**Product**
An open three-axis gantry for precision laser cutting of thin metal sheet.

**Who needs it**
- Machine builders who add stand, slat table, laser, cabinet and guards, sell the cell to job shops, and repair it under a fixed-price contract.

**Work**
- Cutting field 600 x 600 mm, height travel 100 mm.
- 1,000 mm/s in the plane, 500 mm/s vertically.
- 1 g in the plane, for up to a quarter of the running time.
- Repeatability 0.02 mm.
- The vertical axis carries 5 kg: head, fibre and hoses.
- The sheet is laid in loose, without clamps. Scrap falls free under the whole field.

**Fits the buyer's machine**
- At most 2,000 wide, 1,500 deep and 700 mm high, fibre and hoses aside; at most 800 kg.
- Stand with four M12 bolts on 1,680 x 1,100 mm.
- Motion supply 220 V, 2 kW. Drives and controls sit in the buyer's cabinet; its cables arrive at the rear with M12 plugs to IEC 61076-2.
- QBH fibre, nitrogen at 16 bar and cooling water at 3 bar, all from above.

**Surroundings and safety**
- Workshop at 10 to 30 °C, set up at 20 °C.
- Metal dust and spatter must stay off guides and drives.
- Emergency stop of category 1 to IEC 60204-1.
- A full-speed run into the end of any axis does no damage.

**Service**
- A cable, sensor or cover is changed on site within an hour, without realigning an axis.

**Volume and cost**
- 100 a year.
- Build cost up to EUR 20,000, without laser source, drives and cabinet.

**Our means**
- Own machining, sheet-metal, welding and assembly shops; regular suppliers of castings, forgings, mouldings, profiles, machine bases, electronics, coatings and motion components.

**Design reasoning**

**A loose sheet decides what moves**

A moving table under a fixed bridge would keep the bridge stiff. But a loose sheet on slats, with friction near 0.2, slips above 0.2 g, and the brief asks for 1 g. So the sheet lies still and the head does all the moving: a beam runs front to rear on two side axes (Y), a carriage runs along it (X), and a slide on its front carries the head (Z).

I estimate 19 kg for the X carriage with Z and its payload, and 45 kg for beam and Y carriages. At 1 g, X needs 19 x 9.81 = 186 N and Y 628 N. With the X carriage at one end of the beam, one side moves 37 kg and needs 363 N.

**A base as heavy as the limit allows**

A welded steel frame would need stress relief and a large machine for its seats. A granite plate arrives lapped flat and weighs about eight times as much as the moving gantry. Around the stand's bolts it measures 1,800 x 1,320 mm. At 100 mm thick it weighs about 520 kg; at 150 mm the stone alone would take 780 of the 800 kg. An opening of 752 x 868 mm lets scrap fall. The axes stand 46 mm left of the middle, which leaves a ledge for the cable chain.

**Beds that may grow**

Each Y axis needs rail seats, a motor channel and a scale land at different heights. Cutting these into stone is dear, and a solid aluminium blank for one bed would weigh 260 x 84 x 1,085 mm x 2.7 = 64 kg. At 200 beds a year an extrusion die pays, so the beds are hollow 6063. They are milled, the sole is ground, and then seats, shoulder and land are ground in one clamping.

Aluminium grows about 16 millionths per kelvin more than granite. The middle pair of each bed's fourteen bolts is therefore tight, and the other twelve press through disc springs. The bed grows both ways from the scale's reference mark.

**Motors for X and Y**

Ball screws cost less. But a 20 x 20 screw about 950 mm between a fixed and a floating bearing would turn at 3,000 rpm, above the 2,800 or so that its critical speed permits. A thicker one would run, but its wear would land in the cut and in the service contract. I take iron-core linear motors and 0.5 µm optical scales.

Each Y side has 200 N rated and 600 N peak, against 363 N. Accelerating a quarter of the time, that is 363 x √0.25 = 181 N continuous. X has 120 N and 350 N, against 93 N and 186 N. Each Y carriage runs on four size 20 blocks, the X saddle on four of size 15. One rail of each pair lies against a shoulder.

**Running out of travel**

A steel flag trips an inductive sensor 4 mm past the travel. X then brakes: 350 N on 19 kg stops it within 28 mm, and the shock absorber waits 29 mm beyond the sensor. That leaves sensor and drive only 1 ms to react, so their delay must be worked out; the absorber takes what is left. On Y the absorber follows 5 mm past the travel, which keeps the beds shorter but uses it in every fast overrun. The worst Y absorber takes 18.5 J from 37 kg and 7 J from a motor that still pushes, 26 J against its rated 30 J. Strikers, stops, flags and sensors are the same on X and Y, which serves cost and spares.

**A low beam on one firm foot and one soft one**

The beam is a hollow 6063 extrusion with X's motor sunk between the rails. With a second moment near 1.35 million mm⁴ it sags about 0.06 mm under the X carriage at mid-span. A deeper beam would sag less but lift the whole Z unit; the head's height sensor corrects this sag.

Over the 1,144 mm between the axes, 10 K moves beam against stone by 16e-6 x 1,144 x 10 = 0.18 mm. Two rigid feet would push that into the rails. The right end is dowelled through a rigid spacer. The left stands on a flexure plate whose eight struts, necked to 1.5 mm, give 0.2 mm along the beam and stay stiff across it. I estimate 580 MPa in the necks, still to be tested. Plate sold hardened, with 1,200 MPa yield, is milled as it comes, because the necks would warp in a quench. Both feet are ground to height together.

**Z: a screw, because it must hold**

A linear motor would need a counterbalance and a separate brake, and costs more. A 400 W servo with a holding brake drives a 12 x 10 ball screw 1:1, so 3,000 rpm gives 500 mm/s. Rated thrust is about 715 N, and 5 kg weighs 49 N.

The hard case is a jam: 2,140 N at the nozzle, 83 mm ahead of the screw. On blocks 40.5 mm apart that is 2,140 x 83 / 40.5 / 2 = 2.2 kN each, so I take long size 9 blocks with 4.02 kN static rating. The head is bought, with a QBH socket and a capacitive height sensor. Windows under pressure are given a factor of 4. The stock 30 x 5 silica window would see about 1.19 x 1.6 x (15/5)² = 17 MPa at 16 bar, against a strength near 50, which is only 2.9. So the head is ordered with a 30 x 6 window and a drawer to suit: 1.19 x 1.6 x (15/6)² = 12 MPa, a factor of 4.2.

**What is made, and how**

Carriages, plates, housings and slider are milled from 6061; at one to six per gantry, casting patterns would not pay. Covers, frames and brackets are cut by laser and bent where needed, with the holes kept clear of the bends. The bar behind the Z unit and the chain's bracket are sawn from stock grooved profile. Rails, motors, scales, screw, bearings, chains, bellows and stone are bought.

**Eleven cables and an earth wire**

All run through one chain with 75 mm bend radius, down an 80 mm hole in the stone, to a plate of M12 connectors on the rear face. Six of the cables, and the earth, pass on through the beam to a smaller chain behind it. Its 50 mm radius just suits the thickest cable, 6.6 x 7.5 = 49.5 mm. Coils and read heads plug in at a bracket on each carriage, and chains and grommets open, so one cable comes out alone. Power contacts that the drive feeds are female. Fibre, gas and water stay out of the chains.

**Building and servicing**

The order is stone, beds, rails and two of the three magnet plates. Each carriage gets its blocks and coil on the bench and is run on from the end without magnets, so its blocks carry the coil before about 2 kN of magnet pull sets in. Then come the last plate and the stops, the beam on its feet, X in the same way, Z, the head, the Y covers, the chains and the X covers. Bellows are screwed to their end plates from inside and to the carriages from above. One fitting oils all four blocks of a Y carriage; X has four nipples on top.

**Check against the brief**

- **Travel and speed:** met, 600 x 600 x 100 mm at 1,000 and 500 mm/s. At full speed the linear motors return only about 200 W / 2.5 A / √3 = 46 V of the 220 V.
- **Acceleration and duty:** to be tested; the masses are estimates, and with the X carriage at the beam's end one Y motor uses 181 of its 200 N before friction. Steady friction above √(200² - 181²) = 85 N would need a larger one.
- **Payload:** met, 5 kg weighs 49 N against 715 N of thrust, and a jam puts 2.2 kN on blocks rated at 4.02 kN.
- **Repeatability:** to be tested at a steady temperature, missed when it changes. Measured from its right foot, the beam drifts up to 16e-6 x 871 = 0.014 mm per kelvin, so the control must correct for it by a sensor on the beam, which isn't in the model yet.
- **Loose sheet, free scrap:** met, but at the front the nozzle stands only 3 mm inside the opening.
- **Size:** met in width and depth, 1,800 x 1,363 mm with plugs fitted against 2,000 x 1,500; the height, now 624 mm, to be checked against 700 once Z has its bellows and longer buffers.
- **Mass:** about 700 kg, an estimate to be weighed.
- **Stand, fibre and plugs:** met; the M12 bolts' holes lie on 1,680 x 1,100 mm, the QBH socket faces up, and the rear connectors follow IEC 61076-2.
- **Supply:** not shown. At rated load, 400 W on Y, 120 W on X and 400 W on Z leave 1 kW for losses, which must be worked out. Short peaks can reach 1,200 + 350 + 1,070 = 2,620 W before losses, so the drives must be limited together or the buyer must be asked to allow more than 2 kW.
- **Gas and water:** to be tested at pressure. The 6 mm window has a factor of about 4.2 where 4 is asked, so the glass's strength must be confirmed by its maker.
- **Temperature:** to be tested; the flexure moves 0.18 of its 0.2 mm, and the stress in its necks is an estimate.
- **Dust:** missed on Z, where the slider's wings need open side slits. Small bellows above and below the slider must close them; folded, they may make Z taller, as may its longer buffers, and 76 mm are free for both. On X and Y, to be tested; the Y covers end 14 mm above the stone, a gap that brushes must close if dust gets in.
- **Emergency stop:** to be tested with the cabinet.
- **Runaway:** missed on Z, to be tested on X and Y. Y uses 26 of 30 J. Its rear bellows folds solid at about 30 x 6 x 0.3 + 5 = 59 mm, and the stops leave 62. Z has only 6 mm rubber pads. Even if they gave way over their whole thickness, which rubber can't, the rotor's estimated 2.5 J would add 2.5 / 3.8 rad = 0.7 N m to the motor's 3.8, too much for the 4 N m coupling. Z needs longer buffers and a stronger coupling, sized together.
- **One-hour service:** to be tested.
- **Cost:** not costed; quotes and shop hours must be added up against EUR 20,000. Extruded beds and beam, the Z screw and the shared end-stop parts serve it.

The model that follows doesn't yet have the sensor on the beam or these changes to Z. They hold up its release, as drift could spoil the cut, and dust or a runaway could ruin Z.

design.py (build123d, millimetres) builds the pieces and their assembly, and ends with product, the parts list, where each made piece names the folder of its shop programs. Its other words: bodies: what moves as one, the first standing still; joins: how the copies of a body hold; joints: a tree, each at 0 in the pose drawn; loops: pins that close a linkage; couples: gears, screws, belts and cables; cables: drawn only; order: each copy with the way it comes from, and how far; show: about six seconds of the product at work; slings: cloth or cord fast to two bodies; yearly: how many are made in a year; spec: the ratings, loads, sizes and flows of such a product; drives: what moves each axis; tools: tool points with their payload; unit: two parts of one bought reducer or screw; tolerances: datums, sizes and fits that matter, by piece. Part 1 of 4:

FILE: design.py
"""Precision laser cutting gantry: linear motor axes Y1, Y2 and X on a granite base, and a ball screw Z slide with the head."""
import math
from collections import defaultdict, namedtuple

from build123d import *


UP, DOWN, RIGHT, LEFT, REAR, FRONT = (0, 0, 1), (0, 0, -1), (1, 0, 0), (-1, 0, 0), (0, 1, 0), (0, -1, 0)
BOTH = (-1, 1)
STANDS, HANGS = (Align.CENTER, Align.CENTER, Align.MIN), (Align.CENTER, Align.CENTER, Align.MAX)
PITCH = {3: 0.5, 4: 0.7, 5: 0.8, 6: 1, 8: 1.25, 16: 1.5, 20: 1.5}
CLEAR = {3: 3.4, 4: 4.5, 5: 5.5, 6: 6.6, 8: 9}  # ISO 273 medium
SINK = {3: 6, 4: 8, 5: 9.5, 6: 11, 8: 15}  # counterbores for ISO 4762
BREAK = 0.5  # edge break and lead-in
DOWEL, DOWEL_L, LONG_DOWEL_L, DOWEL_DEEP, DOWEL_BLIND, DOWEL_SLOT_L, DOWEL_SLOT_DEEP = 6, 12, 16, 6.3, 8, 9, 6.8
DOWEL_TIGHT = 5.98  # undersize reamer, for an m6 pin that only its fit holds


def grid(xs, ys, zs):
    return [(x, y, z) for x in xs for y in ys for z in zs]


def pair(half):
    return (-half, half)


def row(pitch, count, middle=0):
    return [middle + pitch * (k - (count - 1) / 2) for k in range(count)]


def lanes(gauges, room):
    """Each cable's place across a chain, side by side about its middle."""
    widths = [room * d for d in gauges.values()]
    return {name: sum(widths[:k]) + (widths[k] - sum(widths)) / 2 for k, name in enumerate(gauges)}


# ---------------------------------------------------------------- sizes: stone
STONE_W, STONE_D, STONE_T, STONE_BEVEL = 1800, 1320, 100, 3
MID_X, Y_SPAN = -46, 1144  # the axes stand left of the middle, to leave a ledge for the chain
Y_AXES = row(Y_SPAN, 2, MID_X)
OPENING_W, OPENING_FRONT, OPENING_REAR, OPENING_R = 752, -488, 380, 10
STAND_HOLES = grid(pair(840), pair(550), [STONE_T])  # for M12 stand bolts
FIXTURE_HOLES = (grid(pair(875), [-620, *row(195, 5), 620], [STONE_T]) + grid(row(784, 2, MID_X), (-590, -520), [STONE_T])
                 + [(408, -600, STONE_T), (103, -624, STONE_T), (803, 620, STONE_T)])
HOSE_HOLE, HOSE_HOLE_D = (804, 78, STONE_T), 22
WELL, WELL_D = (756, 472), 80  # the cables' way through the stone
BAY_X, BAY_H, BAY_MOUTH, BAY_THROAT = (545, 805), 68, 30, 72  # the cable bay under the stone, from the well to the rear face
PANEL_W, PANEL_Z, PANEL_T, PANEL_SCREWS = 330, (2, 86), 3, [(x, z) for x in row(300, 2, sum(BAY_X) / 2) for z in (22, 72)]
PANEL_PLACES = [(x, z) for x in row(36, 6, 695) for z in (18, 54)]  # one for each cable, with room for fingers between the plugs
PANEL_STUDS = [(568, z) for z in (54, 40, 20)]  # earth screws for the right bed, the left bed and the cabinet's conductor
CONNECTOR_D, CONNECTOR_NOSE, CONNECTOR_TAIL, CONNECTOR_HEX, CONNECTOR_NUT_H = 16, 11, 18, 19, 3.5  # M12 connectors to IEC 61076-2
PLUG_D, PLUG_L, PLUG_THREAD, PLUG_THREAD_L = 15, 32, 12, 8
WIRE_CLIPS, WIRE_CLIP_W, WIRE_CLIP_AXIS = [(x, PANEL_STUDS[1][1]) for x in row(260, 5, -165)], 30, 4.5  # on the stone's rear face
INSERT_D, INSERT_L, INSERT_SUNK, INSERT_GROOVES, INSERT_GROOVE_W, INSERT_GROOVE_D = 16, 22, 0.3, (7, 14), 3, 14
GLUE_GAP = 0.1
BUSH_D, BUSH_L = 10, 10  # DIN 179 bushes for the beds' dowels

# ---------------------------------------------------------------- sizes: travel and pose
TRAVEL, Z_TRAVEL = 600, 100
Y_MID, X_MID = 40, -45  # middle of each travel
BEAM_Y, CARRIAGE_X = -30, 25
# Past each end of X: the limit sensor trips, the drive brakes from 1000 mm/s in 28 mm, and only then comes the shock absorber.
# On Y the shock absorber follows the sensor at once, and stops the gantry before a bellows is closed solid.
TRIP, X_OVERTRAVEL, Y_OVERTRAVEL, BUFFER_STROKE = 4, 33, 5, 12
Z_OVERTRAVEL = 8  # Z brakes from 500 mm/s in 1.5 mm

# ---------------------------------------------------------------- sizes: parts common to Y1, Y2 and X
Guide = namedtuple("Guide", "size length high waist pitch holes screw hole head sink total gap wide long body along across thread")
Y_GUIDE = Guide(20, 990, 17.5, 14.6, 60, 17, 5, 6, 9.5, 8.5, 30, 4.6, 44, 77.5, 50.5, 36, 32, 6)  # profile rail 20
X_GUIDE = Guide(15, 990, 15, 11, 60, 17, 4, 4.5, 7.5, 5.3, 28, 4.3, 34, 61.4, 39.4, 26, 26, 5)  # profile rail 15
Z_GUIDE = Guide(9, 200, 6.5, 7.4, 20, 10, 3, 3.5, 6, 3.5, 10, 2, 20, 39.9, 29.9, 16, 15, 3)  # miniature rail 9 with long blocks
Motor = namedtuple("Motor", "wide magnet screws")
Y_MOTOR, X_MOTOR = Motor(80, 56, 68), Motor(50, 30, 40)  # iron-core linear motors
MOTOR_H, COIL_L, COIL_H, AIR_GAP = 40, 192, 31, 0.8
MAGNET_L, MAGNET_PLATES, MAGNET_BACK, POLE_PITCH = 288, 3, 4.2, 12
COIL_ALONG, COIL_ACROSS, COIL_GRIP, COIL_LEAD_DOWN = row(44, 4), pair(15), 8, 7
STRIKER_AT, STRIKER_T, STRIKER_W, STRIKER_H, STRIKER_SCREWS = 114, 16, 40, 30, pair(12)
BUFFER_D, BUFFER_L, BUFFER_Z, BUFFER_SUNK, BUFFER_NUT, BUFFER_NUT_H = 20, 58, 20, 4, 24, 6  # the stop block takes the striker 1 mm before the piston bottoms
STOP_L, STOP_W, STOP_H, STOP_GRIP, STOP_SCREWS = 30, 52, 34, 11, [(u, v) for u in pair(8) for v in pair(18.5)]
X_STOP_AT, Y_STOP_AT = (TRAVEL / 2 + STRIKER_AT + STRIKER_T / 2 + over + BUFFER_STROKE + STOP_L / 2 for over in (X_OVERTRAVEL, Y_OVERTRAVEL))
SENSOR_W, SENSOR_H, SENSOR_GAP, SENSOR_TAIL, SENSOR_TAIL_H, SENSOR_SCREWS = 8, 9, 1, 22, 5, (10, 17)
SHELF_DROP, VANE_L, VANE_W, VANE_SCREWS = 30, 60, 8, pair(12)  # the sensors' shelf under the carriage, and the flag that covers them up to the stop
SENSOR_AT, VANE_H = TRAVEL / 2 + VANE_L / 2 + TRIP, SHELF_DROP - SENSOR_H - SENSOR_GAP
SCALE_L, SCALE_W, SCALE_T, SCALE_DROP = 730, 8, 0.3, 26  # the scale's land lies SCALE_DROP under the carriage
READER_L, READER_W, READER_H, READER_SCREWS, READER_DROP, READER_SCREW_Z, READER_GRIP = 36, 13, 15, pair(9), 10, -15, 12
HOLDER_ROOF, HOLDER_LEG, HOLDER_H = 9.5, 4.5, 22  # the read head is set to its ride height in the play of its side screws
BOARD_W, BOARD_D, BOARD_T, BOARD_R, BOARD_SPACER_H, HEADER_H = 46, 32, 1.6, 2, 4, 7
BOARD_HOLES, BOARD_HOLE_D, BOARD_INPUTS, BOARD_OUTPUT = [(-18, 10), (18, 10)], 3.2, [(-9, -9), (9, -9)], (0, 9)
RAIL_ROOM = 0.5  # beside the second rail of a pair
FOLD, CLOTH, FRAME_T, FRAME_BAND = 15, 0.8, 2, 17
FRAME_LIP, FRAME_LIP_SCREW, FRAME_EAR = 14, 8, 12  # the lip of a bellows' frame lies on the carriage
TRACK_W, TRACK_PLAY, STIFFENER_T, STIFFENER_ARM, STIFFENER_FOLDS = 4, 0.5, 1, 8, 5  # the bellows' own track, 14 below the scale
BRACE_T, BRACE_W, BRACE_SOCKETS, BRACE_SCREWS = 2, 44, (20, 50), [(-16.5, y) for y in (12, 24)]  # bracket for the sockets of coil and read head
BRACE_LINE = [(30, BRACE_T / 2), (-BRACE_T / 2, BRACE_T / 2), (-BRACE_T / 2, 64)]

# ---------------------------------------------------------------- sizes: Y axes (heights from the stone)
Y_FRONT, Y_REAR, Y_WIDE, Y_END_H, Y_END_T = -525, 590, 316, 128, 15
Y_END_SCREWS, Y_END_GRIP = [(x, z) for x in pair(66) for z in (21, 59)], 8
SOCKET_X, SOCKET_Z, SOCKET_TAIL = -77, 106.5, 12  # M12 socket with an M16 x 1.5 thread
BED_FROM, BED_TO = Y_FRONT + Y_END_T - Y_MID, Y_REAR - Y_END_T - Y_MID
BED_FOOT, BED_FOOT_T, BED_HALF, BED_CHANNEL, BED_SEAT, BED_WALL, BED_WEB = 130, 12, 108, 50, 80, 8, (59, 75)
# Each bed is fast to the stone at its middle, beside the scale's reference mark; from there it grows both ways under disc springs.
BED_BOLTS, BED_PITCH, SPRING_H = pair(119), 160, 1
BED_SCREWS = grid(BED_BOLTS, row(BED_PITCH, 7), [BED_FOOT_T])
BED_DOWELS = [(BED_BOLTS[1], -30), (BED_BOLTS[1], -520)]
Y_RAILS, Y_BLOCKS, Y_SCALE, Y_SENSORS, Y_BOARD = pair(70), pair(105), 96, 98, (515, -SOCKET_X)
Y_DATUM_PINS = [(Y_RAILS[1] - (Y_GUIDE.wide + DOWEL) / 2, y) for y in pair(114)]  # the blocks of the datum rail lie against them
Y_DECK = BED_SEAT + Y_GUIDE.total
BED_LAND, BED_FLOOR = Y_DECK - SCALE_DROP, Y_DECK - MOTOR_H
Y_CARRIAGE_L, Y_CARRIAGE_T, SKIRT_T, SKIRT_GAP, SKIRT_SCREWS = 300, 20, 3, 14, row(130, 3)
Y_CARRIAGE_W = Y_WIDE - 2 * SKIRT_T
Y_BELLOWS_W, Y_BELLOWS_TOP, Y_FOLDS, Y_LIP_SCREWS, Y_LIP_SUNK = 312, 127, 30, row(65, 5), 2.5
Y_FRAME_SCREWS, Y_FRAME_SCREW_Z = row(80, 4), 105  # inside the bellows
Y_LIP, Y_LIP_FROM = Y_DECK + Y_CARRIAGE_T - Y_LIP_SUNK - SKIRT_GAP, Y_CARRIAGE_L / 2 - FRAME_LIP - 1
Y_FRAME_OPENING = (Y_BELLOWS_TOP - SKIRT_GAP + 1 - FRAME_BAND, Y_BELLOWS_W + 2 - 2 * FRAME_BAND)
OIL_Y, OIL_Z = -95, 9  # oil fitting in the carriage's flank
OILER_W, OILER_L, OILER_H, OILER_PORTS, OILER_SCREWS = 28, 36, 10, row(9, 3), pair(7)  # oil distributor in the right weight pocket
OIL_GROOVE_Y, OIL_GROOVE_W, OIL_GROOVE_DEEP, BLOCK_PORT = 101, 8, 4.5, (Y_RAILS[1] + Y_GUIDE.wide / 2 - 0.5, 73, -13)
RELIEF_X, RELIEF_W, RELIEF_L, RELIEF_DEEP = 125, 34, 220, 14  # weight pockets under the carriage
CABLE_Y, CARRIAGE_SLOT, BEAM_SLOT, SLOT_W = -55.5, (56, 104), (78, 112), 18
Y_BRACE = (132, 5)  # behind the right skirt
TIE_SCREW, TIE_FOOT_W, TIE_FOOT_T, TIE_W, TIE_T = (104, -42), 6, 2, 3.6, 1  # the tie that holds both cables up, clear of bed, rail and scale
TIE_DOWN, TIE_LANES, TIE_KNEES = 7, {"power": -59.5, "encoder": -54.1}, {"power": Y_BRACE[0], "encoder": 118}
MOUNT_W, MOUNT_D, MOUNT_T, MOUNT_SUNK, MOUNT_STEP, MOUNT_R = 100, 144, 12, 6, 0.5, 7  # flexure plate and rigid spacer
MOUNT_SCREWS, MOUNT_GRIP, MOUNT_DOWELS = [(x, y) for x in row(35, 3) for y in pair(11)], 5, [(x, 0) for x in pair(35)]
BEAM_SCREWS, BEAM_DOWELS = [(x, y) for x in pair(35) for y in pair(62)], [(0, y) for y in pair(62)]
STRUT_FROM, STRUT_TO, STRUT_PITCH, STRUT_W, NECK_W, NECK_R = 20, 52, 28, 8, 1.5, 5

# ---------------------------------------------------------------- sizes: X axis (heights from the beam's underside)
BEAM_Z = STONE_T + Y_DECK + Y_CARRIAGE_T - MOUNT_SUNK + MOUNT_T
X_LEFT, X_RIGHT, X_LEFT_T, X_RIGHT_T, X_WIDE, X_HIGH = -748, 682, 15, 20, 204, 96
BEAM_FROM, BEAM_TO = X_LEFT + X_LEFT_T - X_MID, X_RIGHT - X_RIGHT_T - X_MID
BEAM_HALF, BEAM_CHANNEL, BEAM_SEAT, BEAM_WALL, BEAM_SOLE = 80, 31, 54, 6, 8
X_RAILS, X_BLOCKS, X_SCALE, X_SENSORS, X_BOARD = pair(50), pair(115), 69.5, -72.5, (560, 0)
X_DATUM_PINS = [(x, X_RAILS[1] - (X_GUIDE.wide + DOWEL) / 2) for x in X_BLOCKS]  # the blocks of the datum rail lie against them
TOP_PORT, PORT_D, PORT_DEEP, NIPPLE_L = (X_GUIDE.body + X_GUIDE.long) / 4, 9.2, 1.2, 5.5  # grease port in each end cap of an X block
NIPPLES = [(x, y) for x in pair(X_BLOCKS[1] + TOP_PORT) for y in X_RAILS]
X_DECK = BEAM_SEAT + X_GUIDE.total
BEAM_LAND, BEAM_FLOOR = X_DECK - SCALE_DROP, X_DECK - MOTOR_H
X_END_SCREWS, X_END_GRIP = [(y, 46) for y in pair(68)] + [(y, 6) for y in pair(34)], 9
GROMMETS, GROMMET_D, SMALL_GROMMET, SMALL_GROMMET_D, GROMMET_BITE = [(y, 24) for y in pair(-CABLE_Y)], 26, (66, 70), 12, 0.25
BEAM_EXIT, BEAM_EXIT_W = (-142, -67), 24  # the cables' slot to the X chain
SADDLE_L, SADDLE_T, CHEEK_T, CHEEK_FROM = 326, X_HIGH - X_DECK, 12, 7
CHEEK_H, CHEEK_SCREWS, NOTCH_X, NOTCH_W, NOTCH_H = X_DECK - CHEEK_FROM, (-120, -35, 35, 120), -68, 32, 16
X_BELLOWS_W, X_BELLOWS_TOP, X_FOLDS, X_LIP_SCREWS = 200, 94, 34, row(75, 3)
X_FRAME_SCREWS, X_FRAME_SCREW_Z = row(36, 3), 72  # inside the bellows
X_LIP = X_HIGH - CHEEK_FROM
X_FRAME_OPENING = (X_BELLOWS_TOP - CHEEK_FROM + 1 - FRAME_BAND, X_BELLOWS_W + 2 - 2 * FRAME_BAND)
X_BRACE = (-130, -50)  # on the rear plate
BAR_CELL, BAR_REAR, BAR_SCREWS, BAR_LIP, BAR_THREAD = 30, 217, pair(85), 3, 21  # 30 x 60 profile, slot 6
BRACKET_CELL, BRACKET_FROM, BRACKET_TO, BRACKET_Y, BRACKET_SCREWS, BRACKET_THREAD = 20, 98, 250, -125, (114, 139), 11  # 20 x 40 profile, on the Y carriage

# ---------------------------------------------------------------- sizes: Z axis (heights from the floor, y from the slide's back)
BACK_W, BACK_FROM, BACK_TO, BACK_T, BACK_CORNER, BACK_HEEL, GROOVE = 172, 231, 470, 15, 15, 4, 1
Z_FOOT, TONGUE_W, TONGUE_R = 218, 78, 9  # the plate reaches down behind the bottom housing
BACK_SCREWS, BACK_GRIP = [(x, z) for x in pair(72) for z in (256, 304)], 5
SENSOR_BUSH_Z, HEAD_BUSH_Z = 356, 420  # the leads of the sensors and of the head pass the back plate
Z_W, Z_DEEP, Z_FROM, Z_TO, Z_TOP, Z_FLOOR, Z_WALL, Z_WALL_H, COVER_T = 72, 45, 234, 437, 457, 6, 2, 36, 3
Z_AXIS, Z_RAILS, Z_BLOCKS, Z_BODY_SCREWS, Z_SHOULDER = -25, pair(23), row(40.5, 2, 8.5), row(50, 4, 337), 1.5
Z_FLUTE_Y, Z_FLUTE_W, Z_FLUTE_DEEP = -12, 3, 0.6  # a flute along each flank of the body
Z_RAIL_MID, LOW_BLOCK_Z, TOP_BLOCK_Z = (Z_FROM + Z_TO) / 2, (Z_FOOT + Z_FROM) / 2, (Z_TO + Z_TOP) / 2
Z_REGISTER = 1.5  # the foot of each flank, which stands in the back plate's groove, is extruded with stock and milled to width
GROOVE_W, Z_BODY_ENDS = Z_W + 0.2, (Z_FROM + 0.3, Z_TO - 0.3)
END_BLOCK_SCREWS, END_BLOCK_GRIP = pair(29), 38
COVER_SCREWS = [(x, z) for z in (LOW_BLOCK_Z + 3, 450) for x in pair(20)]
COVER_FROM = 224
SLIDER_Z, SLIDER_L, SLIDER_W, EAR_W, EAR_DEEP, SLIDER_GRIP = 277, 68, 96, 11, 50, 22.5
SLIDER_ENDS = (-29, 41)  # the core, which carries the blocks, reaches higher than the ears
SLIDER_KEEL, SLIDER_CORE = 10, Z_W / 2 - Z_WALL - 0.5
SLIDER_SOLE, SLIDER_WING, SLIDER_FACE = -Z_FLOOR - Z_GUIDE.total, -Z_WALL_H - 1, 1 - Z_DEEP
ADAPTER_T, ADAPTER_GRIP, ADAPTER_SCREWS = 10, 5, [(x, z) for x in pair(42.5) for z in pair(17)]
SEAT_W, SEAT_D, SEAT_TOP, SEAT_FLANGE_T, SEAT_BORE, SEAT_FLOOR, SPIGOT_H, SPIGOT_BORE = 54, 44, 515, 8, 36, 7, 1.7, 21
SEAT_R, SERVO_R = 2, 3
SEAT_SCREWS, SEAT_GRIP = [(x, y) for x in pair(21) for y in pair(8)], 13
CLAMP_SCREWS = [(-11, 496, 8.5), (11, 472, 6.5)]  # the coupling's screws: x, z and the diameter of the key hole in the seat
SERVO_W, SERVO_FLANGE_T, SERVO_BODY_H, SERVO_BRAKE_H, SERVO_ENCODER_H = 60, 5, 70, 20, 19
SERVO_PILOT, SERVO_PCD, SERVO_SHAFT, SERVO_SHAFT_L = 50, 70, 14, 30  # 60 mm servo flange
SERVO_SCREWS = [(x, y) for x in pair(SERVO_PCD / 2 * math.cos(math.radians(45))) for y in pair(SERVO_PCD / 2 * math.sin(math.radians(45)))]
SCREW_D, LEAD, SCREW_FROM, SCREW_TO, JOURNAL_L, DRIVE_D, DRIVE_L = 12, 10, 232, 439, 28, 8, 15
NUT_D, NUT_L, NUT_NOSE, NUT_WEB, NUT_FLOAT, RING_NUT_D, RING_NUT_H = 24, 46, 17, 6, 0.5, 28, 5  # a round nut, its nose drawn against the slider's web by a KM3
FIXED_BEARING, FLOATING_BEARING = (10, 15, 26, 8), (8, 12.5, 22, 7)  # 7000 and 608: bore, inner ring, outside, width
SPIGOT_D, SHIM_BORE, SHIM_T, FLOAT = FIXED_BEARING[2] - 0.04, 19, 0.3, 0.4
RING_GROOVE_D, RING_GROOVE_W, RING_GROOVE_Z = 23, 1.1, 223.5  # DIN 472 groove for a 22 bore
LOCKNUT_H, COUPLING_D, COUPLING_FROM, COUPLING_L = 8, 32, 468, 32
WASHER_D, WASHER_BORE, PAD_D, PADS = 28, 14, 20, [(x, -30) for x in pair(23)]  # a buffer washer above and two pads below
WASHER_T = SLIDER_Z + SLIDER_ENDS[0] - Z_OVERTRAVEL - Z_FROM
Z_SENSOR_X, FLAG_Z, FLAG_W, FLAG_T, FLAG_SLOT = -58, 6, 22, 3, 6
FLAG_SCREWS, Z_SENSORS = row(10, 2, FLAG_Z), row(Z_TRAVEL + FLAG_W + 2 * TRIP, 2, SLIDER_Z + FLAG_Z + Z_TRAVEL / 2)
FLAG_LINE = [(-(SLIDER_W + FLAG_T) / 2, -49), (-(SLIDER_W + FLAG_T) / 2, -12.5), (-65, -12.5)]
FLAG_SCREW_Y, Z_SENSOR_SCREWS = -43.5, [z - end * s for end, z in zip(BOTH, Z_SENSORS) for s in SENSOR_SCREWS]
Z_BOARD, HOOD_T, HOOD_L, HOOD_SCREWS = (-58, -72), 1.5, 50, pair(36)  # on the saddle
HOOD_LINE = [(-41, HOOD_T / 2), (-26, HOOD_T / 2), (-26, 34), (26, 34), (26, HOOD_T / 2), (41, HOOD_T / 2)]

# ---------------------------------------------------------------- sizes: cutting head (heights from the nozzle's tip)
TIP_Z, HEAD_OFFSET, HEAD_W, HEAD_BORE = 134, 48, 50, 30
HEAD_FROM, HEAD_TO, HEAD_CAP, TUBE_D, TUBE_TO, HEAD_L = 35, 210, 218, 48, 303, 330
HEAD_PLATE_W, HEAD_PLATE_H, HEAD_PLATE_T, HEAD_GRIP = 90, 63, 12, 7
HEAD_SCREWS = [(x, z) for x in pair(37.5) for z in row(25, 3)]
DRAWER_FROM, DRAWER_TO, KNOB_Z, WATER_Y, WATER_Z, ELBOW_REACH, HEAD_SEAMS = 102, 134, 156, 6, 158, 23, (58, 100, 136)
FOCAL, TRAY_SPAN, WINDOW_Z, COLLIMATOR_Z = 125, (104, 114), 106, 215
WINDOW_T = 6  # fused silica, which bears the cutting gas with a factor of 4.2; the stock 5 would have 2.9
LENS_Z = FOCAL - 2.2  # its flat face; the focus lies 0.5 under the nozzle
GAS_PORT, GAS_TOP, SMA = (32, 17), 94, (-31, -8, 50)
WATER_OUT, NECK_TOP = (-10, 37), SLIDER_Z - TIP_Z + HEAD_PLATE_H / 2  # the water leaves behind the head
AMP_T, AMP_Y, AMP_Z, AMP_SCREWS, AMP_IN, AMP_OUT = 12, (0, 22), (76, 106), (82, 100), (-31, 5, 71), (-30, 17, 113)  # the height sensor's amplifier on the head's left side
LOOP_CLIP, LOOP_LANES, LOOP_X = (10, 194), {"height": 20, "earth": 23.2}, -29.5  # the clip on the collar from which the head's leads rise
HEAD_SIDE_HOLES, HEAD_SIDE_DEEP = [*grid([-HEAD_W / 2], [sum(AMP_Y) / 2], AMP_SCREWS), (-HEAD_W / 2 - 2, *LOOP_CLIP)], 8

# ---------------------------------------------------------------- sizes: drag chains
Chain = namedtuple("Chain", "name pitch high wide side bar links bend rise mount foot")
Y_CHAIN = Chain("Y", 33.3, 28, 74, 4.5, 14, 32, 26, 150, 38, 22)
X_CHAIN = Chain("X", 25, 22, 52, 5, 10, 21, 28.5, 100, 36, 22)
CHAIN_SWING, CHAIN_FOOT_T, Y_CHAIN_SCREWS, X_CHAIN_SCREWS = (-3, 30), 3, pair(18), pair(12)
Y_CHAIN_START = (732, 345, STONE_T + Y_CHAIN.high / 2)
X_CHAIN_START, HANGER_REACH, HANGER_W, HANGER_STEP = (-55, 106, 202), 25, 20, 2
Y_CHAIN_REACH = Y_CHAIN_START[1] - (BEAM_Y + BRACKET_Y - Y_CHAIN.foot)
X_CHAIN_REACH = CARRIAGE_X - HANGER_REACH + X_CHAIN.foot - X_CHAIN_START[0]
HANGER_L, HANGER_H = 40, BEAM_Z + X_HIGH - X_CHAIN_START[2] - X_CHAIN.rise - X_CHAIN.high / 2
TRAY_T, TRAY_FROM, TRAY_TO, TRAY_SCREWS = 2, -57, 400, [(x, 68) for x in row(135, 4, 171.5)]
TRAY_Z = X_CHAIN_START[2] - X_CHAIN.high / 2 - TRAY_T / 2 - BEAM_Z
TRAY_LINE = [(45, -TRAY_T / 2), (104, -TRAY_T / 2), (104, TRAY_Z), (170, TRAY_Z), (170, TRAY_Z + 20)]
TRAY_CHAIN_HOLES = [(X_CHAIN_START[0] - X_CHAIN.foot - X_MID, X_CHAIN_START[1] - BEAM_Y + y) for y in X_CHAIN_SCREWS]

# ---------------------------------------------------------------- sizes: cables
POWER_D, SERVO_SIGNAL_D, SIGNAL_D, THIN_D = 6.6, 5, 4.2, 3  # chain cables, for a moving radius of 7.5 diameters
BEND, SQUEEZED, CLAMP_T, CLAMP_H = 3.2, 0.9, 7, 12  # least radius of a fixed run and width in a clamp, in diameters; the strain relief
GAUGE = {"Y1 power": POWER_D, "Y2 power": POWER_D, "X power": POWER_D, "Z power": POWER_D, "earth": THIN_D,
         "Y1 encoder": SIGNAL_D, "Y2 encoder": SIGNAL_D, "Z limits": SIGNAL_D, "Z encoder": SERVO_SIGNAL_D, "X encoder": SIGNAL_D, "height": THIN_D, "X limits": SIGNAL_D}
POWER_CABLES, SIGNAL_CABLES = list(GAUGE)[:5], list(GAUGE)[5:]
FRONT_BUSH = {"Y1 power": (-4, 3.7), "Y2 power": (-4, -3.7), "Y1 encoder": (4, 3.7), "Y2 encoder": (4, -3.7)}  # each cable's y and z in the bush
REAR_BUSH = {"X power": (5.5, -3.7), "Z limits": (-0.5, -3.7), "earth": (-4.6, -3.7),
             "height": (8, 3.2), "Z encoder": (3.8, 3.7), "Z power": (-2.2, 3.7), "X encoder": (-7.9, 3.2)}
Y_LANES, X_LANES = lanes(GAUGE, 1.1), lanes({name: GAUGE[name] for name in REAR_BUSH}, 1.25)
HEADER_TOP, Y_CHAIN_TOP, X_CHAIN_TOP = BOARD_SPACER_H + BOARD_T + HEADER_H, Y_CHAIN_START[2] + Y_CHAIN.rise, X_CHAIN_START[2] + X_CHAIN.rise
READER_LEAD, U_TURN, RISER_X = -READER_DROP - READER_H / 2, -237, 85
HEAD_LOOP_R = 26  # the head's leads stand in an arch that rises and falls with Z
ARCH_Y, ARCH_Z, ARCH_R = -112, 464, 50  # the Z motor's cables, left of the back plate
LOOP_RISE, LOOP_R = 35, 45  # the cables between the beam's end plate and the Y chain
BEAM_STUD, SADDLE_STUD, HEAD_STUD = (-257, 51, 0), (-80, 60, SADDLE_T), (3 - HEAD_W / 2, 30.5, 130)  # M4 earth screws
BED_STUD, LUG_T, LUG_L, LUG_AXIS, TOOTHED_T = (BED_BOLTS[0], 503, BED_FOOT_T), 0.8, 16, 2.3, 0.5
BED_WIRE_Z = BED_FOOT_T + TOOTHED_T + LUG_AXIS
SADDLE_LANES = {"Z power": -112, "Z encoder": -103, "height": -91, "earth": SADDLE_STUD[0], "Z limits": -69}  # across the saddle's top
KEEPER_X, KEEPER_Y, KEEPER_L, KEEPER_W, KEEPER_H, KEEPER_ROOM = -91, 26, 76, 10, 10, 1  # the bar that clamps them
KEEPER_SCREWS = [(x, KEEPER_Y) for x in row(64, 2, KEEPER_X)]


# ================================================================ features
def facing(points, out):
    return [Location(Plane(origin=p, z_dir=out)) for p in points]


def level(spots, z):
    return [(x, y, z) for x, y in spots]


def upright(spots, y):
    return [(x, y, z) for x, z in spots]


def block(xs, ys, zs, mode=Mode.ADD):
    with Locations((sum(xs) / 2, sum(ys) / 2, sum(zs) / 2)):
        Box(abs(xs[1] - xs[0]), abs(ys[1] - ys[0]), abs(zs[1] - zs[0]), mode=mode)


def boss(points, out, d, height):
    with Locations(*facing(points, out)):
        Cylinder(d / 2, height, align=STANDS)


def drilled(points, out, d, depth):
    with Locations(*facing(points, out)):
        Cylinder(d / 2, depth, align=HANGS, mode=Mode.SUBTRACT)


def tapped(points, out, m, depth, through=False):
    """Threads at the major diameter; a blind one is drilled three pitches deeper."""
    drilled(points, out, m, depth)
    if not through:
        drilled(points, out, m - PITCH[m], depth + 3 * PITCH[m])


def cleared(points, out, m, depth, grip=None):
    """Clearance holes; with grip they are counterbored so that this much stays under the head."""
    drilled(points, out, CLEAR[m], depth)
    if grip:
        drilled(points, out, SINK[m], depth - grip)


def led_in(points, out, d):
    with Locations(*facing(points, out)):
        Cone(d / 2, d / 2 + BREAK, BREAK, align=HANGS, mode=Mode.SUBTRACT)


def reamed(points, out, d, depth):
    drilled(points, out, d, depth)
    led_in(points, out, d)


def dowelled(points, out, thickness, d=DOWEL):
    """Drilled through and reamed part of the way: the step keeps the dowel in."""
    drilled(points, out, DOWEL - 0.2, thickness)
    reamed(points, out, d, DOWEL_DEEP)


def dowel_slot(spot, turn, wider=0):
    with BuildSketch() as slot:
        with Locations(spot):
            SlotOverall(DOWEL_SLOT_L + wider, DOWEL + wider, rotation=turn)
    return slot.sketch


def slotted(spot, turn):
    """The second dowel of a pair only clocks: its slot in the underside points at the first."""
    extrude(dowel_slot(spot, turn), DOWEL_SLOT_DEEP, mode=Mode.SUBTRACT)
    extrude(dowel_slot(spot, turn, 2 * BREAK), BREAK, taper=45, mode=Mode.SUBTRACT)


def rims(part, axis):
    """The outer edges of a plate's two faces."""
    faces = part.faces().sort_by(axis)
    return faces[0].outer_wire().edges() + faces[-1].outer_wire().edges()


def outline(points, plane=Plane.XY, radius=0):
    with BuildSketch(plane) as sketch:
        with BuildLine():
            Polyline(*points, close=True)
        make_face()
        if radius:
            fillet(sketch.vertices(), radius)
    return sketch.sketch


def mirrored(half):
    return half + [(-u, v) for u, v in reversed(half)]


def folded(line, thickness, plane):
    """The section of a bent sheet along its middle line; the inside radius is one thickness."""
    with BuildSketch(plane) as sketch:
        with BuildLine():
            FilletPolyline(*line, radius=1.5 * thickness)
        trace(line_width=thickness)
    return sketch.sketch


def slots(spans, y, z, width):
    with BuildSketch(Plane.XY.offset(z)) as sketch:
        for x0, x1 in spans:
            with Locations(((x0 + x1) / 2, y)):
                SlotOverall(x1 - x0, width)
    return sketch.sketch


def across(spots):
    """Spots given along and across an axis, for a piece that lies along Y."""
    return [(-v, u) for u, v in spots]


def rail_spots(guide, rails):
    return [(u, v) for v in rails for u in row(guide.pitch, guide.holes)]


def block_spots(guide, blocks, rails):
    return [(u + du, v + dv) for u in blocks for v in rails for du in row(guide.along, 2) for dv in row(guide.across, 2)]


def magnet_spots(motor, plates=MAGNET_PLATES):
    return [(u, v) for u in row(MAGNET_L / 4, 4 * plates) for v in row(motor.screws, 2)]


def sensor_spots(v):
    return [(end * (SENSOR_AT + u), v) for end in BOTH for u in SENSOR_SCREWS]


def stop_spots(stop_at):
    return [(at + u, v) for at in pair(stop_at) for u, v in STOP_SCREWS]


def board_spots(u, v):
    return [(u + y, v - x) for x, y in BOARD_HOLES]


COIL_SPOTS = [(u, v) for u in COIL_ALONG for v in COIL_ACROSS]
STRIKER_SPOTS = [(u, v) for u in pair(STRIKER_AT) for v in STRIKER_SCREWS]
STRIKER_PINS = [(u, 0) for u in pair(STRIKER_AT)]
Y_CHAIN_HOLES = [(Y_CHAIN_START[0] + x, Y_CHAIN_START[1] + Y_CHAIN.foot, STONE_T) for x in Y_CHAIN_SCREWS]
INSERT_HOLES = FIXTURE_HOLES + Y_CHAIN_HOLES + [(x0 + x, Y_MID + y, STONE_T) for x0 in Y_AXES for x, y, _ in BED_SCREWS]
MOUNTS = [x - X_MID for x in Y_AXES]
PANEL_SPOTS = dict(zip(GAUGE, PANEL_PLACES))
BUSH_HOLES = [(x0 + x, Y_MID + y, STONE_T) for x0 in Y_AXES for x, y in BED_DOWELS]
SOLE_DOWELS = [(MOUNTS[1] + x, y) for x, y in BEAM_DOWELS]
BAR_CORES = [BEAM_Z + X_HIGH + z for z in row(BAR_CELL, 2, BAR_CELL)]


# ================================================================ base
def make_granite_base():
    with BuildPart() as stone:
        with BuildSketch():
            Rectangle(STONE_W, STONE_D)
            with Locations((MID_X, (OPENING_FRONT + OPENING_REAR) / 2)):
                RectangleRounded(OPENING_W, OPENING_REAR - OPENING_FRONT, OPENING_R, mode=Mode.SUBTRACT)
        extrude(amount=STONE_T)
        chamfer(stone.edges().group_by(Axis.Z)[-1] + stone.edges().group_by(Axis.Z)[0], STONE_BEVEL)
        drilled(INSERT_HOLES, UP, INSERT_D + 2 * GLUE_GAP, INSERT_L + INSERT_SUNK)
        drilled(STAND_HOLES, UP, 14, STONE_T)
        drilled(STAND_HOLES, UP, 30, 25)
        drilled([HOSE_HOLE], UP, HOSE_HOLE_D, STONE_T)
        drilled([(*WELL, STONE_T)], UP, WELL_D, STONE_T)
        drilled(BUSH_HOLES, UP, BUSH_D + 2 * GLUE_GAP, BUSH_L + INSERT_SUNK)
        rear, (left, right) = STONE_D / 2, BAY_X
        bay = [*[(x, WELL[1]) for x in row(BAY_THROAT, 2, WELL[0])], (right, rear - BAY_MOUTH), (right, rear), (left, rear), (left, rear - BAY_MOUTH)]
        extrude(outline(bay), BAY_H, dir=UP, mode=Mode.SUBTRACT)
        drilled(upright(PANEL_SCREWS, rear), REAR, INSERT_D + 2 * GLUE_GAP, INSERT_L + INSERT_SUNK)
    return stone.part


def make_insert():
    with BuildPart() as insert:
        Cylinder(INSERT_D / 2, INSERT_L, align=HANGS)
        chamfer(insert.edges().filter_by(GeomType.CIRCLE), BREAK)
        with BuildSketch(Plane.XZ):  # grooves that key into the epoxy
            with Locations(*[(INSERT_GROOVE_D / 2, -z) for z in INSERT_GROOVES]):
                Rectangle(INSERT_D, INSERT_GROOVE_W, align=(Align.MIN, Align.MAX))
        revolve(axis=Axis.Z, mode=Mode.SUBTRACT)
        tapped([(0, 0, 0)], UP, 8, INSERT_L, through=True)
    return insert.part


def make_connector_plate():
    with BuildPart() as plate:
        with BuildSketch():
            with Locations((sum(BAY_X) / 2, sum(PANEL_Z) / 2)):
                RectangleRounded(PANEL_W, PANEL_Z[1] - PANEL_Z[0], 4)
        extrude(amount=PANEL_T)
        drilled(level([spot for name, spot in PANEL_SPOTS.items() if name != "earth"], PANEL_T), UP, CONNECTOR_D + 0.3, PANEL_T)
        cleared(level(PANEL_SCREWS, PANEL_T), UP, 8, PANEL_T)
        tapped(level([PANEL_SPOTS["earth"], *PANEL_STUDS], PANEL_T), UP, 4, PANEL_T, through=True)
    return plate.part


def mating_face(z, out, pins):
    """M12 to IEC 61076-2: pins stand in a threaded shroud, and female contacts lie in an insert, out of a finger's reach."""
    way = out[2]
    if pins:
        tip = z + way * PLUG_THREAD_L
        boss([(0, 0, z)], out, PLUG_THREAD, PLUG_THREAD_L)
        drilled([(0, 0, tip)], out, 8.5, PLUG_THREAD_L)
        block(pair(0.45), (3.4, 4.5), (z, tip))  # key
    else:
        floor = z - way * (PLUG_THREAD_L + 1)
        drilled([(0, 0, z)], out, PLUG_THREAD, PLUG_THREAD_L + 1)
        boss([(0, 0, floor)], out, 8.2, PLUG_THREAD_L)
        block(pair(0.6), (3.2, 4.5), (floor + way, z), Mode.SUBTRACT)  # keyway


def make_panel_socket(pins):
    """Moulded on its lead, and fitted from behind the panel, whose inner face is z = 0."""
    with BuildPart() as socket:
        Cylinder(CONNECTOR_HEX / 2, 3, align=HANGS)
        Cylinder(6, CONNECTOR_TAIL, align=HANGS)
        Cylinder(CONNECTOR_D / 2, CONNECTOR_NOSE, align=STANDS)
        chamfer(socket.edges().sort_by(Axis.Z)[-1], BREAK)
        mating_face(CONNECTOR_NOSE, UP, pins)
    return socket.part


def make_plug(pins):
    with BuildPart() as plug:
        Cylinder(PLUG_D / 2, 11, align=STANDS)  # coupling ring
        with Locations((0, 0, 11)):
            Cone(PLUG_D / 2 - 0.5, 5, PLUG_L - 11, align=STANDS)
        mating_face(0, DOWN, pins)
    return plug.part


def make_wire_clip():
    with BuildPart() as clip:
        Box(WIRE_CLIP_W, WIRE_CLIP_W, 2, align=STANDS)
        Box(8, 8, WIRE_CLIP_AXIS + 3.5, align=STANDS)
        drilled([(4, 0, WIRE_CLIP_AXIS)], RIGHT, SIGNAL_D, 8)
        block(pair(4), pair(1.5), (WIRE_CLIP_AXIS, 2 * WIRE_CLIP_AXIS), Mode.SUBTRACT)
    return clip.part


def make_thin_nut(flats, bore, height):
    with BuildPart() as nut:
        with BuildSketch():
            RegularPolygon(flats / 2, 6, major_radius=False)
            Circle(bore / 2, mode=Mode.SUBTRACT)
        extrude(amount=height)
    return nut.part


# ================================================================ bought parts of the linear axes
def rail_section(guide, play):
    w, n, h = guide.size / 2 + play, guide.waist / 2 + play, guide.high
    return outline(mirrored([(w - BREAK, 0), (w, BREAK), (w, 0.45 * h), (n, 0.58 * h), (n, 0.68 * h), (w, 0.8 * h),
                             (w, 0.95 * h + play), (w - 0.05 * h, h + play)]), Plane.YZ)


def make_rail(guide):
    with BuildPart() as rail:
        extrude(rail_section(guide, 0), guide.length / 2, both=True)
        drilled(level(rail_spots(guide, [0]), guide.high), UP, guide.hole, guide.high)
        drilled(level(rail_spots(guide, [0]), guide.high), UP, guide.head, guide.sink)
    return rail.part


def make_rail_block(guide):
    with BuildPart() as runner:
        block(pair(guide.body / 2), pair(guide.wide / 2), (guide.gap, guide.total))
        block(pair(guide.long / 2), pair(guide.wide / 2 - 0.5), (guide.gap, guide.total - 0.5))  # end caps with wipers
        extrude(rail_section(guide, 0.05), guide.long / 2, both=True, mode=Mode.SUBTRACT)
        drilled(level(block_spots(guide, [0], [0]), guide.total), UP, guide.screw, guide.thread)
        if guide is X_GUIDE:
            drilled(grid(pair(TOP_PORT), [0], [guide.total]), UP, PORT_D, PORT_DEEP)
            drilled(grid(pair(TOP_PORT), [0], [guide.total]), UP, 1.5, 6)
    return runner.part


def make_magnet_plate(motor):
    with BuildPart() as plate:
        Box(MAGNET_L - 0.4, motor.wide, MAGNET_BACK, align=STANDS)
        with GridLocations(POLE_PITCH, 1, MAGNET_L // POLE_PITCH, 1):
            Box(POLE_PITCH - 2, motor.magnet, MOTOR_H - COIL_H - AIR_GAP, align=STANDS)
        cleared(level(magnet_spots(motor, 1), MAGNET_BACK), UP, 5, MAGNET_BACK)
    return plate.part


def make_coil(motor):
    with BuildPart() as coil:
        with BuildSketch():
            RectangleRounded(COIL_L, motor.wide, 4)
        extrude(amount=-COIL_H)
        drilled(level(COIL_SPOTS, 0), UP, 5, 10)
    return coil.part


def make_scale():
    with BuildPart() as tape:
        Box(SCALE_L, SCALE_W, SCALE_T, align=STANDS)
    return tape.part


def make_read_head():
    with BuildPart() as reader:
        Box(READER_L, READER_W, READER_H, align=HANGS)
        chamfer(reader.edges().filter_by(Axis.Z), 1)
        cleared(grid(READER_SCREWS, [READER_W / 2], [READER_SCREW_Z + READER_DROP]), REAR, 3, READER_W, READER_GRIP)
    return reader.part


def make_limit_sensor():
    with BuildPart() as sensor:
        Box(SENSOR_W, SENSOR_W, SENSOR_H, align=STANDS)
        block((0, SENSOR_TAIL), pair(SENSOR_W / 2), (0, SENSOR_TAIL_H))
        cleared(grid(SENSOR_SCREWS, [0], [SENSOR_TAIL_H]), UP, 3, SENSOR_TAIL_H)
    return sensor.part


def make_buffer():
    """A hydraulic shock absorber."""
    with BuildPart() as buffer:
        Cylinder(BUFFER_D / 2, BUFFER_L, align=HANGS)
        chamfer(rims(buffer, Axis.Z), 1)
        Cylinder(3, BUFFER_SUNK + BUFFER_STROKE, align=STANDS)
        boss([(0, 0, BUFFER_SUNK + BUFFER_STROKE)], DOWN, 12, BUFFER_SUNK - 1)
        for side in BOTH:  # spanner flats
            block(pair(BUFFER_D), (side * 8.5, side * BUFFER_D), (-BUFFER_L, 6 - BUFFER_L), Mode.SUBTRACT)
    return buffer.part


def make_grease_nipple():
    with BuildPart() as nipple:
        with BuildSketch():
            RegularPolygon(3.5, 6, major_radius=False)
        extrude(amount=3)
        Cylinder(3, NIPPLE_L, align=HANGS)
        with Locations((0, 0, 3)):
            CounterSinkHole(1, 2.5)
    return nipple.part


def make_port_seal():
    with BuildPart() as seal:
        Torus(3.75, 0.75)
    return seal.part


def make_disc_spring():
    return make_ring(16, 8.2, SPRING_H)


def make_ring(outside, bore, height):
    with BuildPart() as ring:
        Cylinder(outside / 2, height, align=STANDS)
        Hole(bore / 2)
    return ring.part


def make_sensor_socket():
    with BuildPart() as socket:
        with BuildSketch():
            RegularPolygon(9.5, 6, major_radius=False)
        extrude(amount=4)
        Cylinder(8, SOCKET_TAIL, align=HANGS)
        drilled([(0, 0, 4)], UP, 12, 9)
        boss([(0, 0, -5)], UP, 8.4, 8)
        block(pair(0.5), (3.2, 4.5), (-4, 3), Mode.SUBTRACT)  # keyway of coding A
    return socket.part


def make_oil_fitting():
    with BuildPart() as fitting:
        with BuildSketch():
            RegularPolygon(6, 6, major_radius=False)
        extrude(amount=12)
        boss([(0, 0, 12)], UP, 10, 8)
        chamfer(fitting.edges().sort_by(Axis.Z)[-1], 1.5)
        Cylinder(3, 12, align=HANGS)
        Hole(1.25)
    return fitting.part


def make_oil_distributor():
    with BuildPart() as distributor:
        Box(OILER_W, OILER_L - 8, OILER_H, align=HANGS)
        boss(grid(OILER_PORTS, [0], [-OILER_H / 2]), FRONT, 7, OILER_L / 2)
        boss(grid(OILER_PORTS[:2], [0], [-OILER_H / 2]), REAR, 7, OILER_L / 2)
        cleared(grid([0], OILER_SCREWS, [-OILER_H]), DOWN, 3, OILER_H, OILER_H / 2)
    return distributor.part


def make_grommet(d):
    with BuildPart() as grommet:
        Cylinder(d / 2 + 2, 2, align=STANDS)
        Cylinder(d / 2 + GROMMET_BITE, 10, align=HANGS)
        chamfer(rims(grommet, Axis.Z), BREAK)
        Hole(d / 2 - 2)
        block(pair(0.1), (0, d), pair(d), Mode.SUBTRACT)  # slit, to go round leads that have their plugs on
    return grommet.part


def make_bellows(length, folds, width, height, ride, track):
    """A pleated cover along X that starts and ends in a valley. Its stiffeners' arms slide on the tracks, guided by the walls at `ride`.
    Square to a pleat the cloth is 0.3 thick, and at the corners each fold lies six layers deep: 30 folds close to 59, and the end stops leave them 62."""
    half_fold, a, b = length / folds / 2, width / 2 - FOLD, height - FOLD
    creases = [outline(mirrored([(a + r, b + r), (a + r, 0), (a + r - CLOTH, 0), (a + r - CLOTH, b + r - CLOTH)]), Plane.YZ.offset(k * half_fold))
               for k, r in enumerate([0, FOLD] * folds + [0])]
    crest, tip, low, high = FOLD - CLOTH / 2, ride + TRACK_PLAY, track + TRACK_PLAY, track + TRACK_PLAY + STIFFENER_ARM
    stiffener = mirrored([(a + crest, b + crest), (a + crest, 1), (a, 1), (a, low), (tip, low), (tip, high), (a, high), (a, b)])
    with BuildPart() as bellows:
        loft([crease.face() for crease in creases], ruled=True)
        for k in range(STIFFENER_FOLDS - 1, folds - 3, STIFFENER_FOLDS):
            extrude(outline(stiffener, Plane.YZ.offset((2 * k + 1) * half_fold)), STIFFENER_T / 2, both=True)
    return bellows.part


def make_y_bellows(length):
    return make_bellows(length, Y_FOLDS, Y_BELLOWS_W, Y_BELLOWS_TOP - SKIRT_GAP, BED_HALF - TRACK_W, BED_FLOOR - SKIRT_GAP)


def make_x_bellows(length):
    return make_bellows(length, X_FOLDS, X_BELLOWS_W, X_BELLOWS_TOP - CHEEK_FROM, BEAM_HALF - TRACK_W, BEAM_FLOOR - CHEEK_FROM)


# ================================================================ made parts common to the linear axes
def make_stop_block():
    with BuildPart() as stop:
        Box(STOP_L, STOP_W, STOP_H, align=STANDS)
        chamfer(rims(stop, Axis.Z), BREAK)
        cleared(level(STOP_SCREWS, STOP_H), UP, 6, STOP_H, STOP_GRIP)
        tapped([(-STOP_L / 2, 0, BUFFER_Z)], LEFT, BUFFER_D, STOP_L, through=True)
    return stop.part


def make_striker():
    with BuildPart() as striker:
        Box(STRIKER_T, STRIKER_W, STRIKER_H, align=HANGS)
        chamfer(rims(striker, Axis.Z), BREAK)
        tapped(grid([0], STRIKER_SCREWS, [0]), UP, 5, 10)
        dowelled([(0, 0, 0)], UP, DOWEL_BLIND)
    return striker.part


def make_limit_flag():
    with BuildPart() as flag:
        Box(VANE_L, VANE_W, VANE_H, align=HANGS)
        tapped(grid(VANE_SCREWS, [0], [0]), UP, 3, 6)
    return flag.part


def make_socket_bracket():
    with BuildPart() as bracket:
        extrude(folded(BRACE_LINE, BRACE_T, Plane.YZ), BRACE_W / 2, both=True)
        cleared(level(BRACE_SCREWS, BRACE_T), UP, 4, BRACE_T)
        drilled(grid([0], [0], BRACE_SOCKETS), REAR, CONNECTOR_D + 0.3, BRACE_T)
    return bracket.part


def make_read_head_holder():
    face = -READER_W / 2
    with BuildPart() as holder:
        block(pair(READER_L / 2), pair(READER_W / 2), (-HOLDER_ROOF, 0))
        block(pair(READER_L / 2), (face - HOLDER_LEG, face), (-HOLDER_H, 0))
        tapped(grid(READER_SCREWS, [0], [0]), UP, 3, HOLDER_ROOF, through=True)
        tapped(grid(READER_SCREWS, [face], [READER_SCREW_Z]), REAR, 3, HOLDER_LEG, through=True)
    return holder.part


def make_junction_board():
    with BuildPart() as board:
        with BuildSketch():
            RectangleRounded(BOARD_W, BOARD_D, BOARD_R)
        extrude(amount=BOARD_T)
        drilled(level(BOARD_HOLES, BOARD_T), UP, BOARD_HOLE_D, BOARD_T)
    return board.part


def bellows_frame(width, height, screws, screw_height):
    """At the end plate. Its ears lie inside the bellows, where a driver reaches them from the other, still open end."""
    a, b = width / 2 + 1, height + 1
    top, tip, half = b - FRAME_BAND, screw_height - FRAME_EAR / 2, FRAME_EAR / 2
    ears = [corner for u in reversed(screws) for corner in ((u + half, top), (u + half, tip), (u - half, tip), (u - half, top))]
    legs = mirrored([(a, b), (a, 0), (a - FRAME_BAND, 0), (a - FRAME_BAND, top)])
    with BuildPart() as frame:
        extrude(outline(legs[:4] + ears + legs[4:], radius=1), FRAME_T, dir=UP)
        cleared(grid(screws, [screw_height], [FRAME_T]), UP, 4, FRAME_T)
    return frame.part

def lip_line(lip):
    return [(1.5 * FRAME_T, 0), (1.5 * FRAME_T, lip + FRAME_T / 2), (-FRAME_LIP, lip + FRAME_T / 2)]


def carriage_frame(wide, opening, lip, screws):
    """At the carriage, whose end face is x = 0. Its lip is screwed down from above."""
    with BuildPart() as frame:
        extrude(folded(lip_line(lip), FRAME_T, Plane.XZ), wide / 2, both=True)
        block((0, 3 * FRAME_T), pair(opening[1] / 2), (0, opening[0]), Mode.SUBTRACT)
        cleared(grid([-FRAME_LIP_SCREW], screws, [lip + FRAME_T]), UP, 4, FRAME_T)
    return frame.part


def make_y_carriage_frame():
    return carriage_frame(Y_CARRIAGE_W - 2, Y_FRAME_OPENING, Y_LIP, Y_LIP_SCREWS)


def make_x_carriage_frame():
    return carriage_frame(X_WIDE - 2, X_FRAME_OPENING, X_LIP, X_LIP_SCREWS)


def make_y_bellows_frame():
    return bellows_frame(Y_BELLOWS_W, Y_BELLOWS_TOP - SKIRT_GAP, Y_FRAME_SCREWS, Y_FRAME_SCREW_Z - SKIRT_GAP)


def make_x_bellows_frame():
    return bellows_frame(X_BELLOWS_W, X_BELLOWS_TOP - CHEEK_FROM, X_FRAME_SCREWS, X_FRAME_SCREW_Z - CHEEK_FROM)


# ================================================================ Y axes
def deck_line(half, rail_edge, channel, deck, seat, stock):
    """The top of a bed or beam. On the + side the datum rail lies against the scale's land; beside the other rail is the sensors' shelf. Both edges step down to the bellows' tracks."""
    wall, floor = half - TRACK_W, deck - MOTOR_H
    side = lambda edge, top: [(half, floor), (wall, floor), (wall, top + stock), *[(edge, z + stock) for z in (top, seat) if top != seat],
                              (channel - stock, seat + stock), (channel - stock, floor + stock)]
    return side(rail_edge - stock, deck - SCALE_DROP) + [(-u, v) for u, v in reversed(side(rail_edge + RAIL_ROOM, deck - SHELF_DROP))]


def hollow_section(points, chambers, plane):
    with BuildSketch(plane) as section:
        Polygon(*points, align=None)
        for u0, u1, v0, v1 in chambers:
            with Locations(*{(side * (u0 + u1) / 2, (v0 + v1) / 2) for side in BOTH}):
                RectangleRounded(u1 - u0, v1 - v0, 4, mode=Mode.SUBTRACT)
    return section.sketch


def bed_section(stock=0, plane=Plane.XY):
    foot = [(BED_FOOT, -stock), (BED_FOOT, BED_FOOT_T), (BED_HALF, BED_FOOT_T)]
    deck = deck_line(BED_HALF, Y_RAILS[1] + Y_GUIDE.size / 2, BED_CHANNEL, Y_DECK, BED_SEAT, stock)
    chambers = [(BED_WALL / 2, BED_WEB[0], BED_WALL, BED_FLOOR - 12), (BED_WEB[1], BED_HALF - BED_WALL, BED_WALL, BED_SEAT - 14)]
    return hollow_section(foot + deck + [(-u, v) for u, v in reversed(foot)], chambers, plane)


def make_y_bed():
    with BuildPart() as bed:
        extrude(bed_section(plane=Plane.XZ.offset(-BED_FROM)), BED_TO - BED_FROM, dir=REAR)
        cleared(BED_SCREWS, UP, 8, BED_FOOT_T)
        dowelled([(*BED_DOWELS[0], 0)], DOWN, BED_FOOT_T)
        slotted(BED_DOWELS[1], 90)
        tapped(level(across(rail_spots(Y_GUIDE, Y_RAILS)), BED_SEAT), UP, 5, 12.5)
        tapped(level(across(magnet_spots(Y_MOTOR)), BED_FLOOR), UP, 5, 12, through=True)
        tapped(level(across(stop_spots(Y_STOP_AT)), BED_FLOOR), UP, 6, 12, through=True)
        tapped(level(across(sensor_spots(Y_SENSORS) + board_spots(*Y_BOARD)), Y_DECK - SHELF_DROP), UP, 3, 6)
        tapped([BED_STUD], UP, 4, BED_FOOT_T, through=True)
        tapped(upright(Y_END_SCREWS, BED_FROM), FRONT, 6, 14)
        tapped(upright(Y_END_SCREWS, BED_TO), REAR, 6, 14)
    return bed.part


def make_y_front_plate():
    with BuildPart() as plate:
        block(pair(Y_WIDE / 2), (-Y_END_T, 0), (0.5, Y_END_H))
        chamfer(rims(plate, Axis.Y), 1)
        cleared(upright(Y_END_SCREWS, -Y_END_T), FRONT, 6, Y_END_T, Y_END_GRIP)
        tapped(grid(Y_FRAME_SCREWS, [0], [Y_FRAME_SCREW_Z]), REAR, 4, 9.5)
    return plate.part


def make_y_rear_plate():
    with BuildPart() as plate:
        add(make_y_front_plate())
        tapped([(-SOCKET_X, -Y_END_T, SOCKET_Z)], FRONT, 16, Y_END_T, through=True)
        reamed([(-BED_STUD[0], -Y_END_T, BED_WIRE_Z)], FRONT, SMALL_GROMMET_D, Y_END_T)
    return plate.part


def mount_pocket():
    """The seat of the flexure plate or the rigid spacer."""
    with BuildSketch(Plane.XY.offset(Y_CARRIAGE_T - MOUNT_SUNK)) as pocket:
        RectangleRounded(MOUNT_W + 4, MOUNT_D + 4, MOUNT_R + 2)
    return pocket.sketch


def relief_pockets():
    with BuildSketch() as pockets:
        with Locations(*[(x, 0) for x in pair(RELIEF_X)]):
            RectangleRounded(RELIEF_W, RELIEF_L, 9)
    return pockets.sketch


def oil_grooves():
    """The tubes to the left blocks cross from one weight pocket to the other."""
    with BuildSketch() as grooves:
        with Locations(*[(0, y) for y in pair(OIL_GROOVE_Y)]):
            SlotOverall(2 * RELIEF_X, OIL_GROOVE_W)
    return grooves.sketch


def make_y_carriage():
    top, floor = Y_CARRIAGE_T, Y_CARRIAGE_T - MOUNT_SUNK
    with BuildPart() as carriage:
        Box(Y_CARRIAGE_W, Y_CARRIAGE_L, top, align=STANDS)
        chamfer(rims(carriage, Axis.Z), BREAK)
        extrude(mount_pocket(), MOUNT_SUNK, mode=Mode.SUBTRACT)
        extrude(relief_pockets(), RELIEF_DEEP, mode=Mode.SUBTRACT)
        extrude(oil_grooves(), OIL_GROOVE_DEEP, mode=Mode.SUBTRACT)
        tapped(grid([RELIEF_X], OILER_SCREWS, [top]), UP, 3, top - RELIEF_DEEP, through=True)
        extrude(slots([CARRIAGE_SLOT], CABLE_Y, 0, SLOT_W), top, mode=Mode.SUBTRACT)
        cleared(level(across(block_spots(Y_GUIDE, Y_BLOCKS, Y_RAILS)), top), UP, 5, top, 11)
        cleared(level(across(COIL_SPOTS + STRIKER_SPOTS), top), UP, 5, top, COIL_GRIP)
        cleared(grid([Y_SCALE], READER_SCREWS, [top]) + grid([-Y_SENSORS], VANE_SCREWS, [top]), UP, 3, top, 5)
        dowelled(level(across(STRIKER_PINS), 0), DOWN, DOWEL_BLIND)
        dowelled(level(Y_DATUM_PINS, 0), DOWN, DOWEL_BLIND, DOWEL_TIGHT)
        tapped([(Y_BRACE[0] - x, Y_BRACE[1] + y, 0) for x, y in BRACE_SCREWS], DOWN, 4, 9.5)
        tapped([(*TIE_SCREW, 0)], DOWN, 3, 7.5)
        tapped(level(MOUNT_SCREWS, floor), UP, 6, floor, through=True)
        dowelled(level(MOUNT_DOWELS, floor), UP, floor)
        tapped(grid(BRACKET_SCREWS, [BRACKET_Y], [top]), UP, 5, 12)
        for side in BOTH:
            block(pair(Y_WIDE / 2), (side * Y_LIP_FROM, side * Y_CARRIAGE_L), (top - Y_LIP_SUNK, top), Mode.SUBTRACT)
            tapped(grid(Y_LIP_SCREWS, [side * (Y_CARRIAGE_L / 2 - FRAME_LIP_SCREW)], [top - Y_LIP_SUNK]), UP, 4, 9.5)
            tapped(grid([side * Y_CARRIAGE_W / 2], SKIRT_SCREWS, [top / 2]), (side, 0, 0), 4, 8.5)
        tapped([(Y_CARRIAGE_W / 2, OIL_Y, OIL_Z)], RIGHT, 6, 14, through=True)
    return carriage.part


def make_left_skirt():
    with BuildPart() as skirt:
        with BuildSketch():
            with Locations((0, Y_CARRIAGE_T)):
                RectangleRounded(Y_CARRIAGE_L, Y_DECK + Y_CARRIAGE_T - SKIRT_GAP, 1.5, align=(Align.CENTER, Align.MAX))
        extrude(amount=SKIRT_T)
        cleared(grid(SKIRT_SCREWS, [Y_CARRIAGE_T / 2], [SKIRT_T]), UP, 4, SKIRT_T)
    return skirt.part


def make_right_skirt():
    with BuildPart() as skirt:
        add(make_left_skirt())
        cleared([(OIL_Y, OIL_Z, SKIRT_T)], UP, 6, SKIRT_T)
    return skirt.part
